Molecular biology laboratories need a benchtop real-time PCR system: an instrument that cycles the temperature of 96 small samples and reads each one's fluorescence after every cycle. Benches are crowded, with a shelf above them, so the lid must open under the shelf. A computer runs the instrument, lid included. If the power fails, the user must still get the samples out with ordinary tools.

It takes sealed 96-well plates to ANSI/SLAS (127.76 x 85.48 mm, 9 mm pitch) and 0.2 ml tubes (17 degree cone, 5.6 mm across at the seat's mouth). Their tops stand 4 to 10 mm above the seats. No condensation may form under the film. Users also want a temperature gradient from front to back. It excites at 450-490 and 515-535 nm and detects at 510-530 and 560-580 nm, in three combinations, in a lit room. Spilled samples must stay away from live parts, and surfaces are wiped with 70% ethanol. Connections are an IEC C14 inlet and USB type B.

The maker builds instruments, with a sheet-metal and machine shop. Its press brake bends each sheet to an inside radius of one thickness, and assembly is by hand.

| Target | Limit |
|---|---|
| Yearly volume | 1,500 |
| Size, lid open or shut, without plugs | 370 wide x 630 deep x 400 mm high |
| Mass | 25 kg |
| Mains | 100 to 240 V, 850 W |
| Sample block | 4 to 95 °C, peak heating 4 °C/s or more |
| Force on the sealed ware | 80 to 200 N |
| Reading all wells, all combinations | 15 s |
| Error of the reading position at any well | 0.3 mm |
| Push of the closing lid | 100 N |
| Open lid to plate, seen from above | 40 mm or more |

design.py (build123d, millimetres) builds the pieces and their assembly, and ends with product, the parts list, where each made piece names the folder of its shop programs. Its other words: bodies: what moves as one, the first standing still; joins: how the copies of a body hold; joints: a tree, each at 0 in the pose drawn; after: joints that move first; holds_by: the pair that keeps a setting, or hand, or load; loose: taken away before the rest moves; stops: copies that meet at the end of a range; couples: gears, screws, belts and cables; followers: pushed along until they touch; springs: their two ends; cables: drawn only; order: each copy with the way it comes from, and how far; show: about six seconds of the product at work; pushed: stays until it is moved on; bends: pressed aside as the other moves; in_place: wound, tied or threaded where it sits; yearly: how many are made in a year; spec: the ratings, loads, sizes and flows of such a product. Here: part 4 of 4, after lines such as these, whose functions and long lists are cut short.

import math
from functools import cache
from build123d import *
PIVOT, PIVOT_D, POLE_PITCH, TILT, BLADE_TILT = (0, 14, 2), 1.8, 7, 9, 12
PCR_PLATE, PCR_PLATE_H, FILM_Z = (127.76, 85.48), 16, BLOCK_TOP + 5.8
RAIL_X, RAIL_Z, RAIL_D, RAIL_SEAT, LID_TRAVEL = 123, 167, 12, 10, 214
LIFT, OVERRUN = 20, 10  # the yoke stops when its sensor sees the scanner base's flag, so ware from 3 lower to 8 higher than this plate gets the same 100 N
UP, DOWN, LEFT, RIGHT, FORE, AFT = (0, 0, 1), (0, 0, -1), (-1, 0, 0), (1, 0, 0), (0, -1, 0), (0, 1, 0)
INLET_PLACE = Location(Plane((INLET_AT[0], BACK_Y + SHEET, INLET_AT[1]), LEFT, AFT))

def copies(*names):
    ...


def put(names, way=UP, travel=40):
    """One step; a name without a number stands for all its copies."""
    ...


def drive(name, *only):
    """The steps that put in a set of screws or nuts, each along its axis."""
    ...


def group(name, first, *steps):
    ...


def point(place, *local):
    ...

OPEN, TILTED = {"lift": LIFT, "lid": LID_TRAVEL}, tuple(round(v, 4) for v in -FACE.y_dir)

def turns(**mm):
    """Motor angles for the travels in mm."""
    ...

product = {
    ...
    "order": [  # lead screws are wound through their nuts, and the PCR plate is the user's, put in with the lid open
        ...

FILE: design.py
        group("head", "Scanner base", put("Heater grommet"), put("Heater spacer", DOWN), put("Backing plate", DOWN), put("Lid heater", DOWN), put("Contact plate", DOWN), *drive("Heater screw"),
              put("Wave washer"), *drive("Heater nut"), put("Dark skirt", DOWN), put("Guide pin", DOWN), put("Pin washer"), *drive("Pin screw"), put("Y guide, Y carriage"), *drive("Y guide screw"), *drive("Y stop screw"), put("Home sensor-3"), *drive("Sensor screw", 3),
              put("@stage", UP, 70), put("Stage washer", UP, 6), *drive("Stage screw"), put("Y flex"),
              put("X motor, X lead screw", LEFT, 200), *drive("X motor screw"), put("X nut", RIGHT, 100), *drive("X nut screw"),
              put("Y nut", AFT, 20), *drive("Y nut screw"), *drive("Y flange nut"), put("Y motor, Y lead screw", AFT, 110), *drive("Y motor screw"),
              put("Post", UP, 70), *drive("Post screw"), put("Clamp spring", UP, 80), put("@yoke", UP, 60), put("Post clip", FORE, 14), put("Lift nut"), *drive("Lift nut screw"), *drive("Lift lock nut")),
        group("lid back", "Lid back", *drive("Lid back nut"), *drive("Cover nut"), *drive("Clip nut", 1), *drive("Chain nut", 3, 4), put("Grommet-3", AFT), put("Loom clip-1", AFT), *drive("Clip screw", 1),
              put("Lid nut", AFT), *drive("Lid nut screw"), *drive("Lid lock nut")),
        group("lid", "Lid frame", put("Lid standoff", DOWN), *drive("Sensor nut", 2), *drive("Clip nut", 3), put("Post bush"), put("Bush clip", DOWN),
              put("Grommet-2"), put("Bundle clip"), *drive("Clip screw", 3), put("Home sensor-2", DOWN), *drive("Sensor screw", 2),
              put("Lift motor, Lift lead screw", UP, 60), *drive("Lift motor screw"), put("Lid board"), *drive("Lid board screw"), put("@head", DOWN, 130),
              put("@lid back", AFT), *drive("Lid back screw")),
        group("block", "Block", put("Block fuse", DOWN), put("Thermistor", DOWN)),
        group("thermal", "Heat sink", put("Sink cut-out", FORE), *drive("Cut-out screw"), put("Sink gasket"), put("Peltier module"), put("@block"), put("Block gasket"), put("Retainer"),
              put("Retainer washer"), put("Disc spring stack"), *drive("Retainer screw"), {"put": copies("Lead seal"), "in_place": "poured"}, put("Bay gasket")),
        group("exhaust floor", "Exhaust floor", *drive("Seam nut")),
        group("exhaust", "Exhaust duct", *drive("Exhaust nut"), put("@exhaust floor", DOWN, 70), *drive("Seam screw")),
        *[group(f"slider {k}", f"Bush block-{k}", put(f"Ball bush-{k}", AFT)) for k in (1, 2, 3, 4)],
        *[group(f"rail {k}", f"Rail-{k}", put(f"@slider {2 * k - 1}", FORE, 60), put(f"@slider {2 * k}", AFT, 280), put(f"Rail support-{2 * k - 1}", FORE), put(f"Rail support-{2 * k}", AFT)) for k in (1, 2)],
        group("right cheek", "Right cheek", put("Light window", AFT, 15), put("Status lamp", AFT, 15), put("Light bezel", FORE)),
        group("deck", "Deck plate", *drive("Sensor nut", 1), *drive("Clip nut", 2), *drive("Chain nut", 1, 2), *drive("Shelf nut"), put("@thermal", DOWN, 60), *drive("Sink screw"),
              put("Grommet-1"), put("Home sensor-1"), *drive("Sensor screw", 1), put("Socket"), put("Socket washer", DOWN), *drive("Socket screw"),
              put("Deck"), *drive("Deck screw"), put("@rail 1", UP, 60), put("@rail 2", UP, 60), *drive("Support screw"), put("PCR plate"), put("@lid", UP, 60), *drive("Lid foot screw"),  # tightened with the pins in their sockets
              put("@exhaust", DOWN, 60), *drive("Exhaust screw"), put("Drag chain foot, Drag chain head", RIGHT, 40), *drive("Chain screw"), put("Loom clip-2"), *drive("Clip screw", 2),
              put("Lid motor, Lid lead screw", AFT, 280), *drive("Lid motor screw"), put("Cover standoff-1", RIGHT, 12), put("Cover standoff-2", LEFT, 12),
              put("Lid cover", UP, 180), put("Release plug"), *drive("Cover screw"), *drive("Cover side screw"), put("Left cheek", LEFT, 60), put("@right cheek", RIGHT, 60), *drive("Cheek nose screw")),
        group("duct", "Duct", put("Fan frame, Fan rotor", AFT), put("Fan nut-1, Fan nut-2", LEFT), put("Fan nut-3, Fan nut-4", RIGHT), *drive("Fan screw")),
        group("rear", "Rear panel", put("Earth stud-2", AFT), put("Mains inlet, Mains rocker, Rocker spring, Rocker plunger, Contact blade", AFT), put("Earth lock washer-2", FORE), put("Earth lug-2", FORE), *drive("Earth nut", 2)),
        {"put": ["Chassis-1"]}, put("Main standoff", DOWN), put("Earth stud-1", DOWN), *[step for n in ("Foot nut", "Duct nut", "Cheek nut", "Rear nut", "Deck plate nut") for step in drive(n)],
        put("Earth lock washer-1"), put("Earth lug-1"), *drive("Earth nut", 1), put("Supply spacer"), put("Power supply", UP, 220), *drive("Supply screw"), {"put": copies("Main board"), "path": [[0, 0, 3], [0, -30, 0], [0, 0, 220]]}, *drive("Main board screw"),
        put("@duct", UP, 120), *drive("Duct screw"), put("Front panel", TILTED), *drive("Panel screw"),
        put("@deck", UP, 220), *drive("Deck plate screw"), *drive("Cheek screw"),
        put("Tray", DOWN, 140), put("Foot", DOWN), *drive("Foot screw"), put("Left shell", LEFT, 70), put("Right shell", RIGHT, 70),
        *drive("Shelf screw"), *drive("Shell screw"), put("Top shell"), put("@rear", AFT, 50), *drive("Rear screw"),
    ],
    "show": [
        {"light": True, "seconds": 0.3}, {"move": turns(lift=LIFT), "seconds": 0.5}, {"move": turns(lid=LID_TRAVEL), "seconds": 1.3},
        {"move": {"plate": 60}, "seconds": 0.6}, {"move": {"plate": 0}, "seconds": 0.6}, {"move": turns(lid=0), "seconds": 1.3}, {"move": turns(lift=0), "seconds": 0.5},
        {"move": {**turns(x=-54, y=-31.5), "fan": 720}, "seconds": 0.5}, {"move": {**turns(x=54, y=31.5), "fan": 2160}, "seconds": 0.9},
    ],
    "spec": {
        "size": [330, 560, 360], "grams": 22000, "volts": 230, "watts": 850, "hot": {"Block-1": 100, "Lid heater-1": 110},
        "mates": [["Block-1", "pitch 9"], ["Block-1", "tube 0.2 hole"], ["PCR plate-1", "SBS plate"]],
        "wetted": ["PCR plate-1"], "meets": ["water", "ethanol"], "range_c": [4, 100],
        "work": [{"drive": "lid motor", "by": "motor", "out": "lid", "travel": LID_TRAVEL, "newtons": 20, "rated": 100},
                 {"drive": "lift motor", "by": "motor", "out": "lift", "travel": LIFT + OVERRUN, "newtons": 115, "rated": 250}],
        "acts": [
            {"act": "key press", "joint": "mains", "from": 0, "to": 2 * TILT, "grip": "Mains rocker-1", "at": point(INLET_PLACE, 7, 14, 6), "hold": "Chassis-1",
             "by": [*copies("Rocker spring"), *[[f"Rocker plunger-{k}", f"Contact blade-{k}"] for k in (1, 2)]],
             "curve": [[0, 0], [0.5, 4.8], [6.5, 4], [11.5, -1], [17.5, -1.8], [18, 3]], "source": "worked"},
            {"act": "plate in nest", "joint": "plate", "from": 60, "to": 0, "grip": "PCR plate-1", "at": [0, -PCR_PLATE[1] / 2, FILM_Z - 3], "hold": "Block-1", "by": [["PCR plate-1", "Block-1"]],
             "curve": [[60, -0.2], [1, -0.2], [0, 3]], "source": "worked"},
            {"act": "plate out of nest", "joint": "plate", "from": 0, "to": 60, "grip": "PCR plate-1", "at": [0, -PCR_PLATE[1] / 2, FILM_Z - 3], "hold": "Block-1", "by": [["PCR plate-1", "Block-1"]],
             "curve": [[0, 4], [1, 0.2], [60, 0.2]], "source": "worked"},
        ],
    },
}
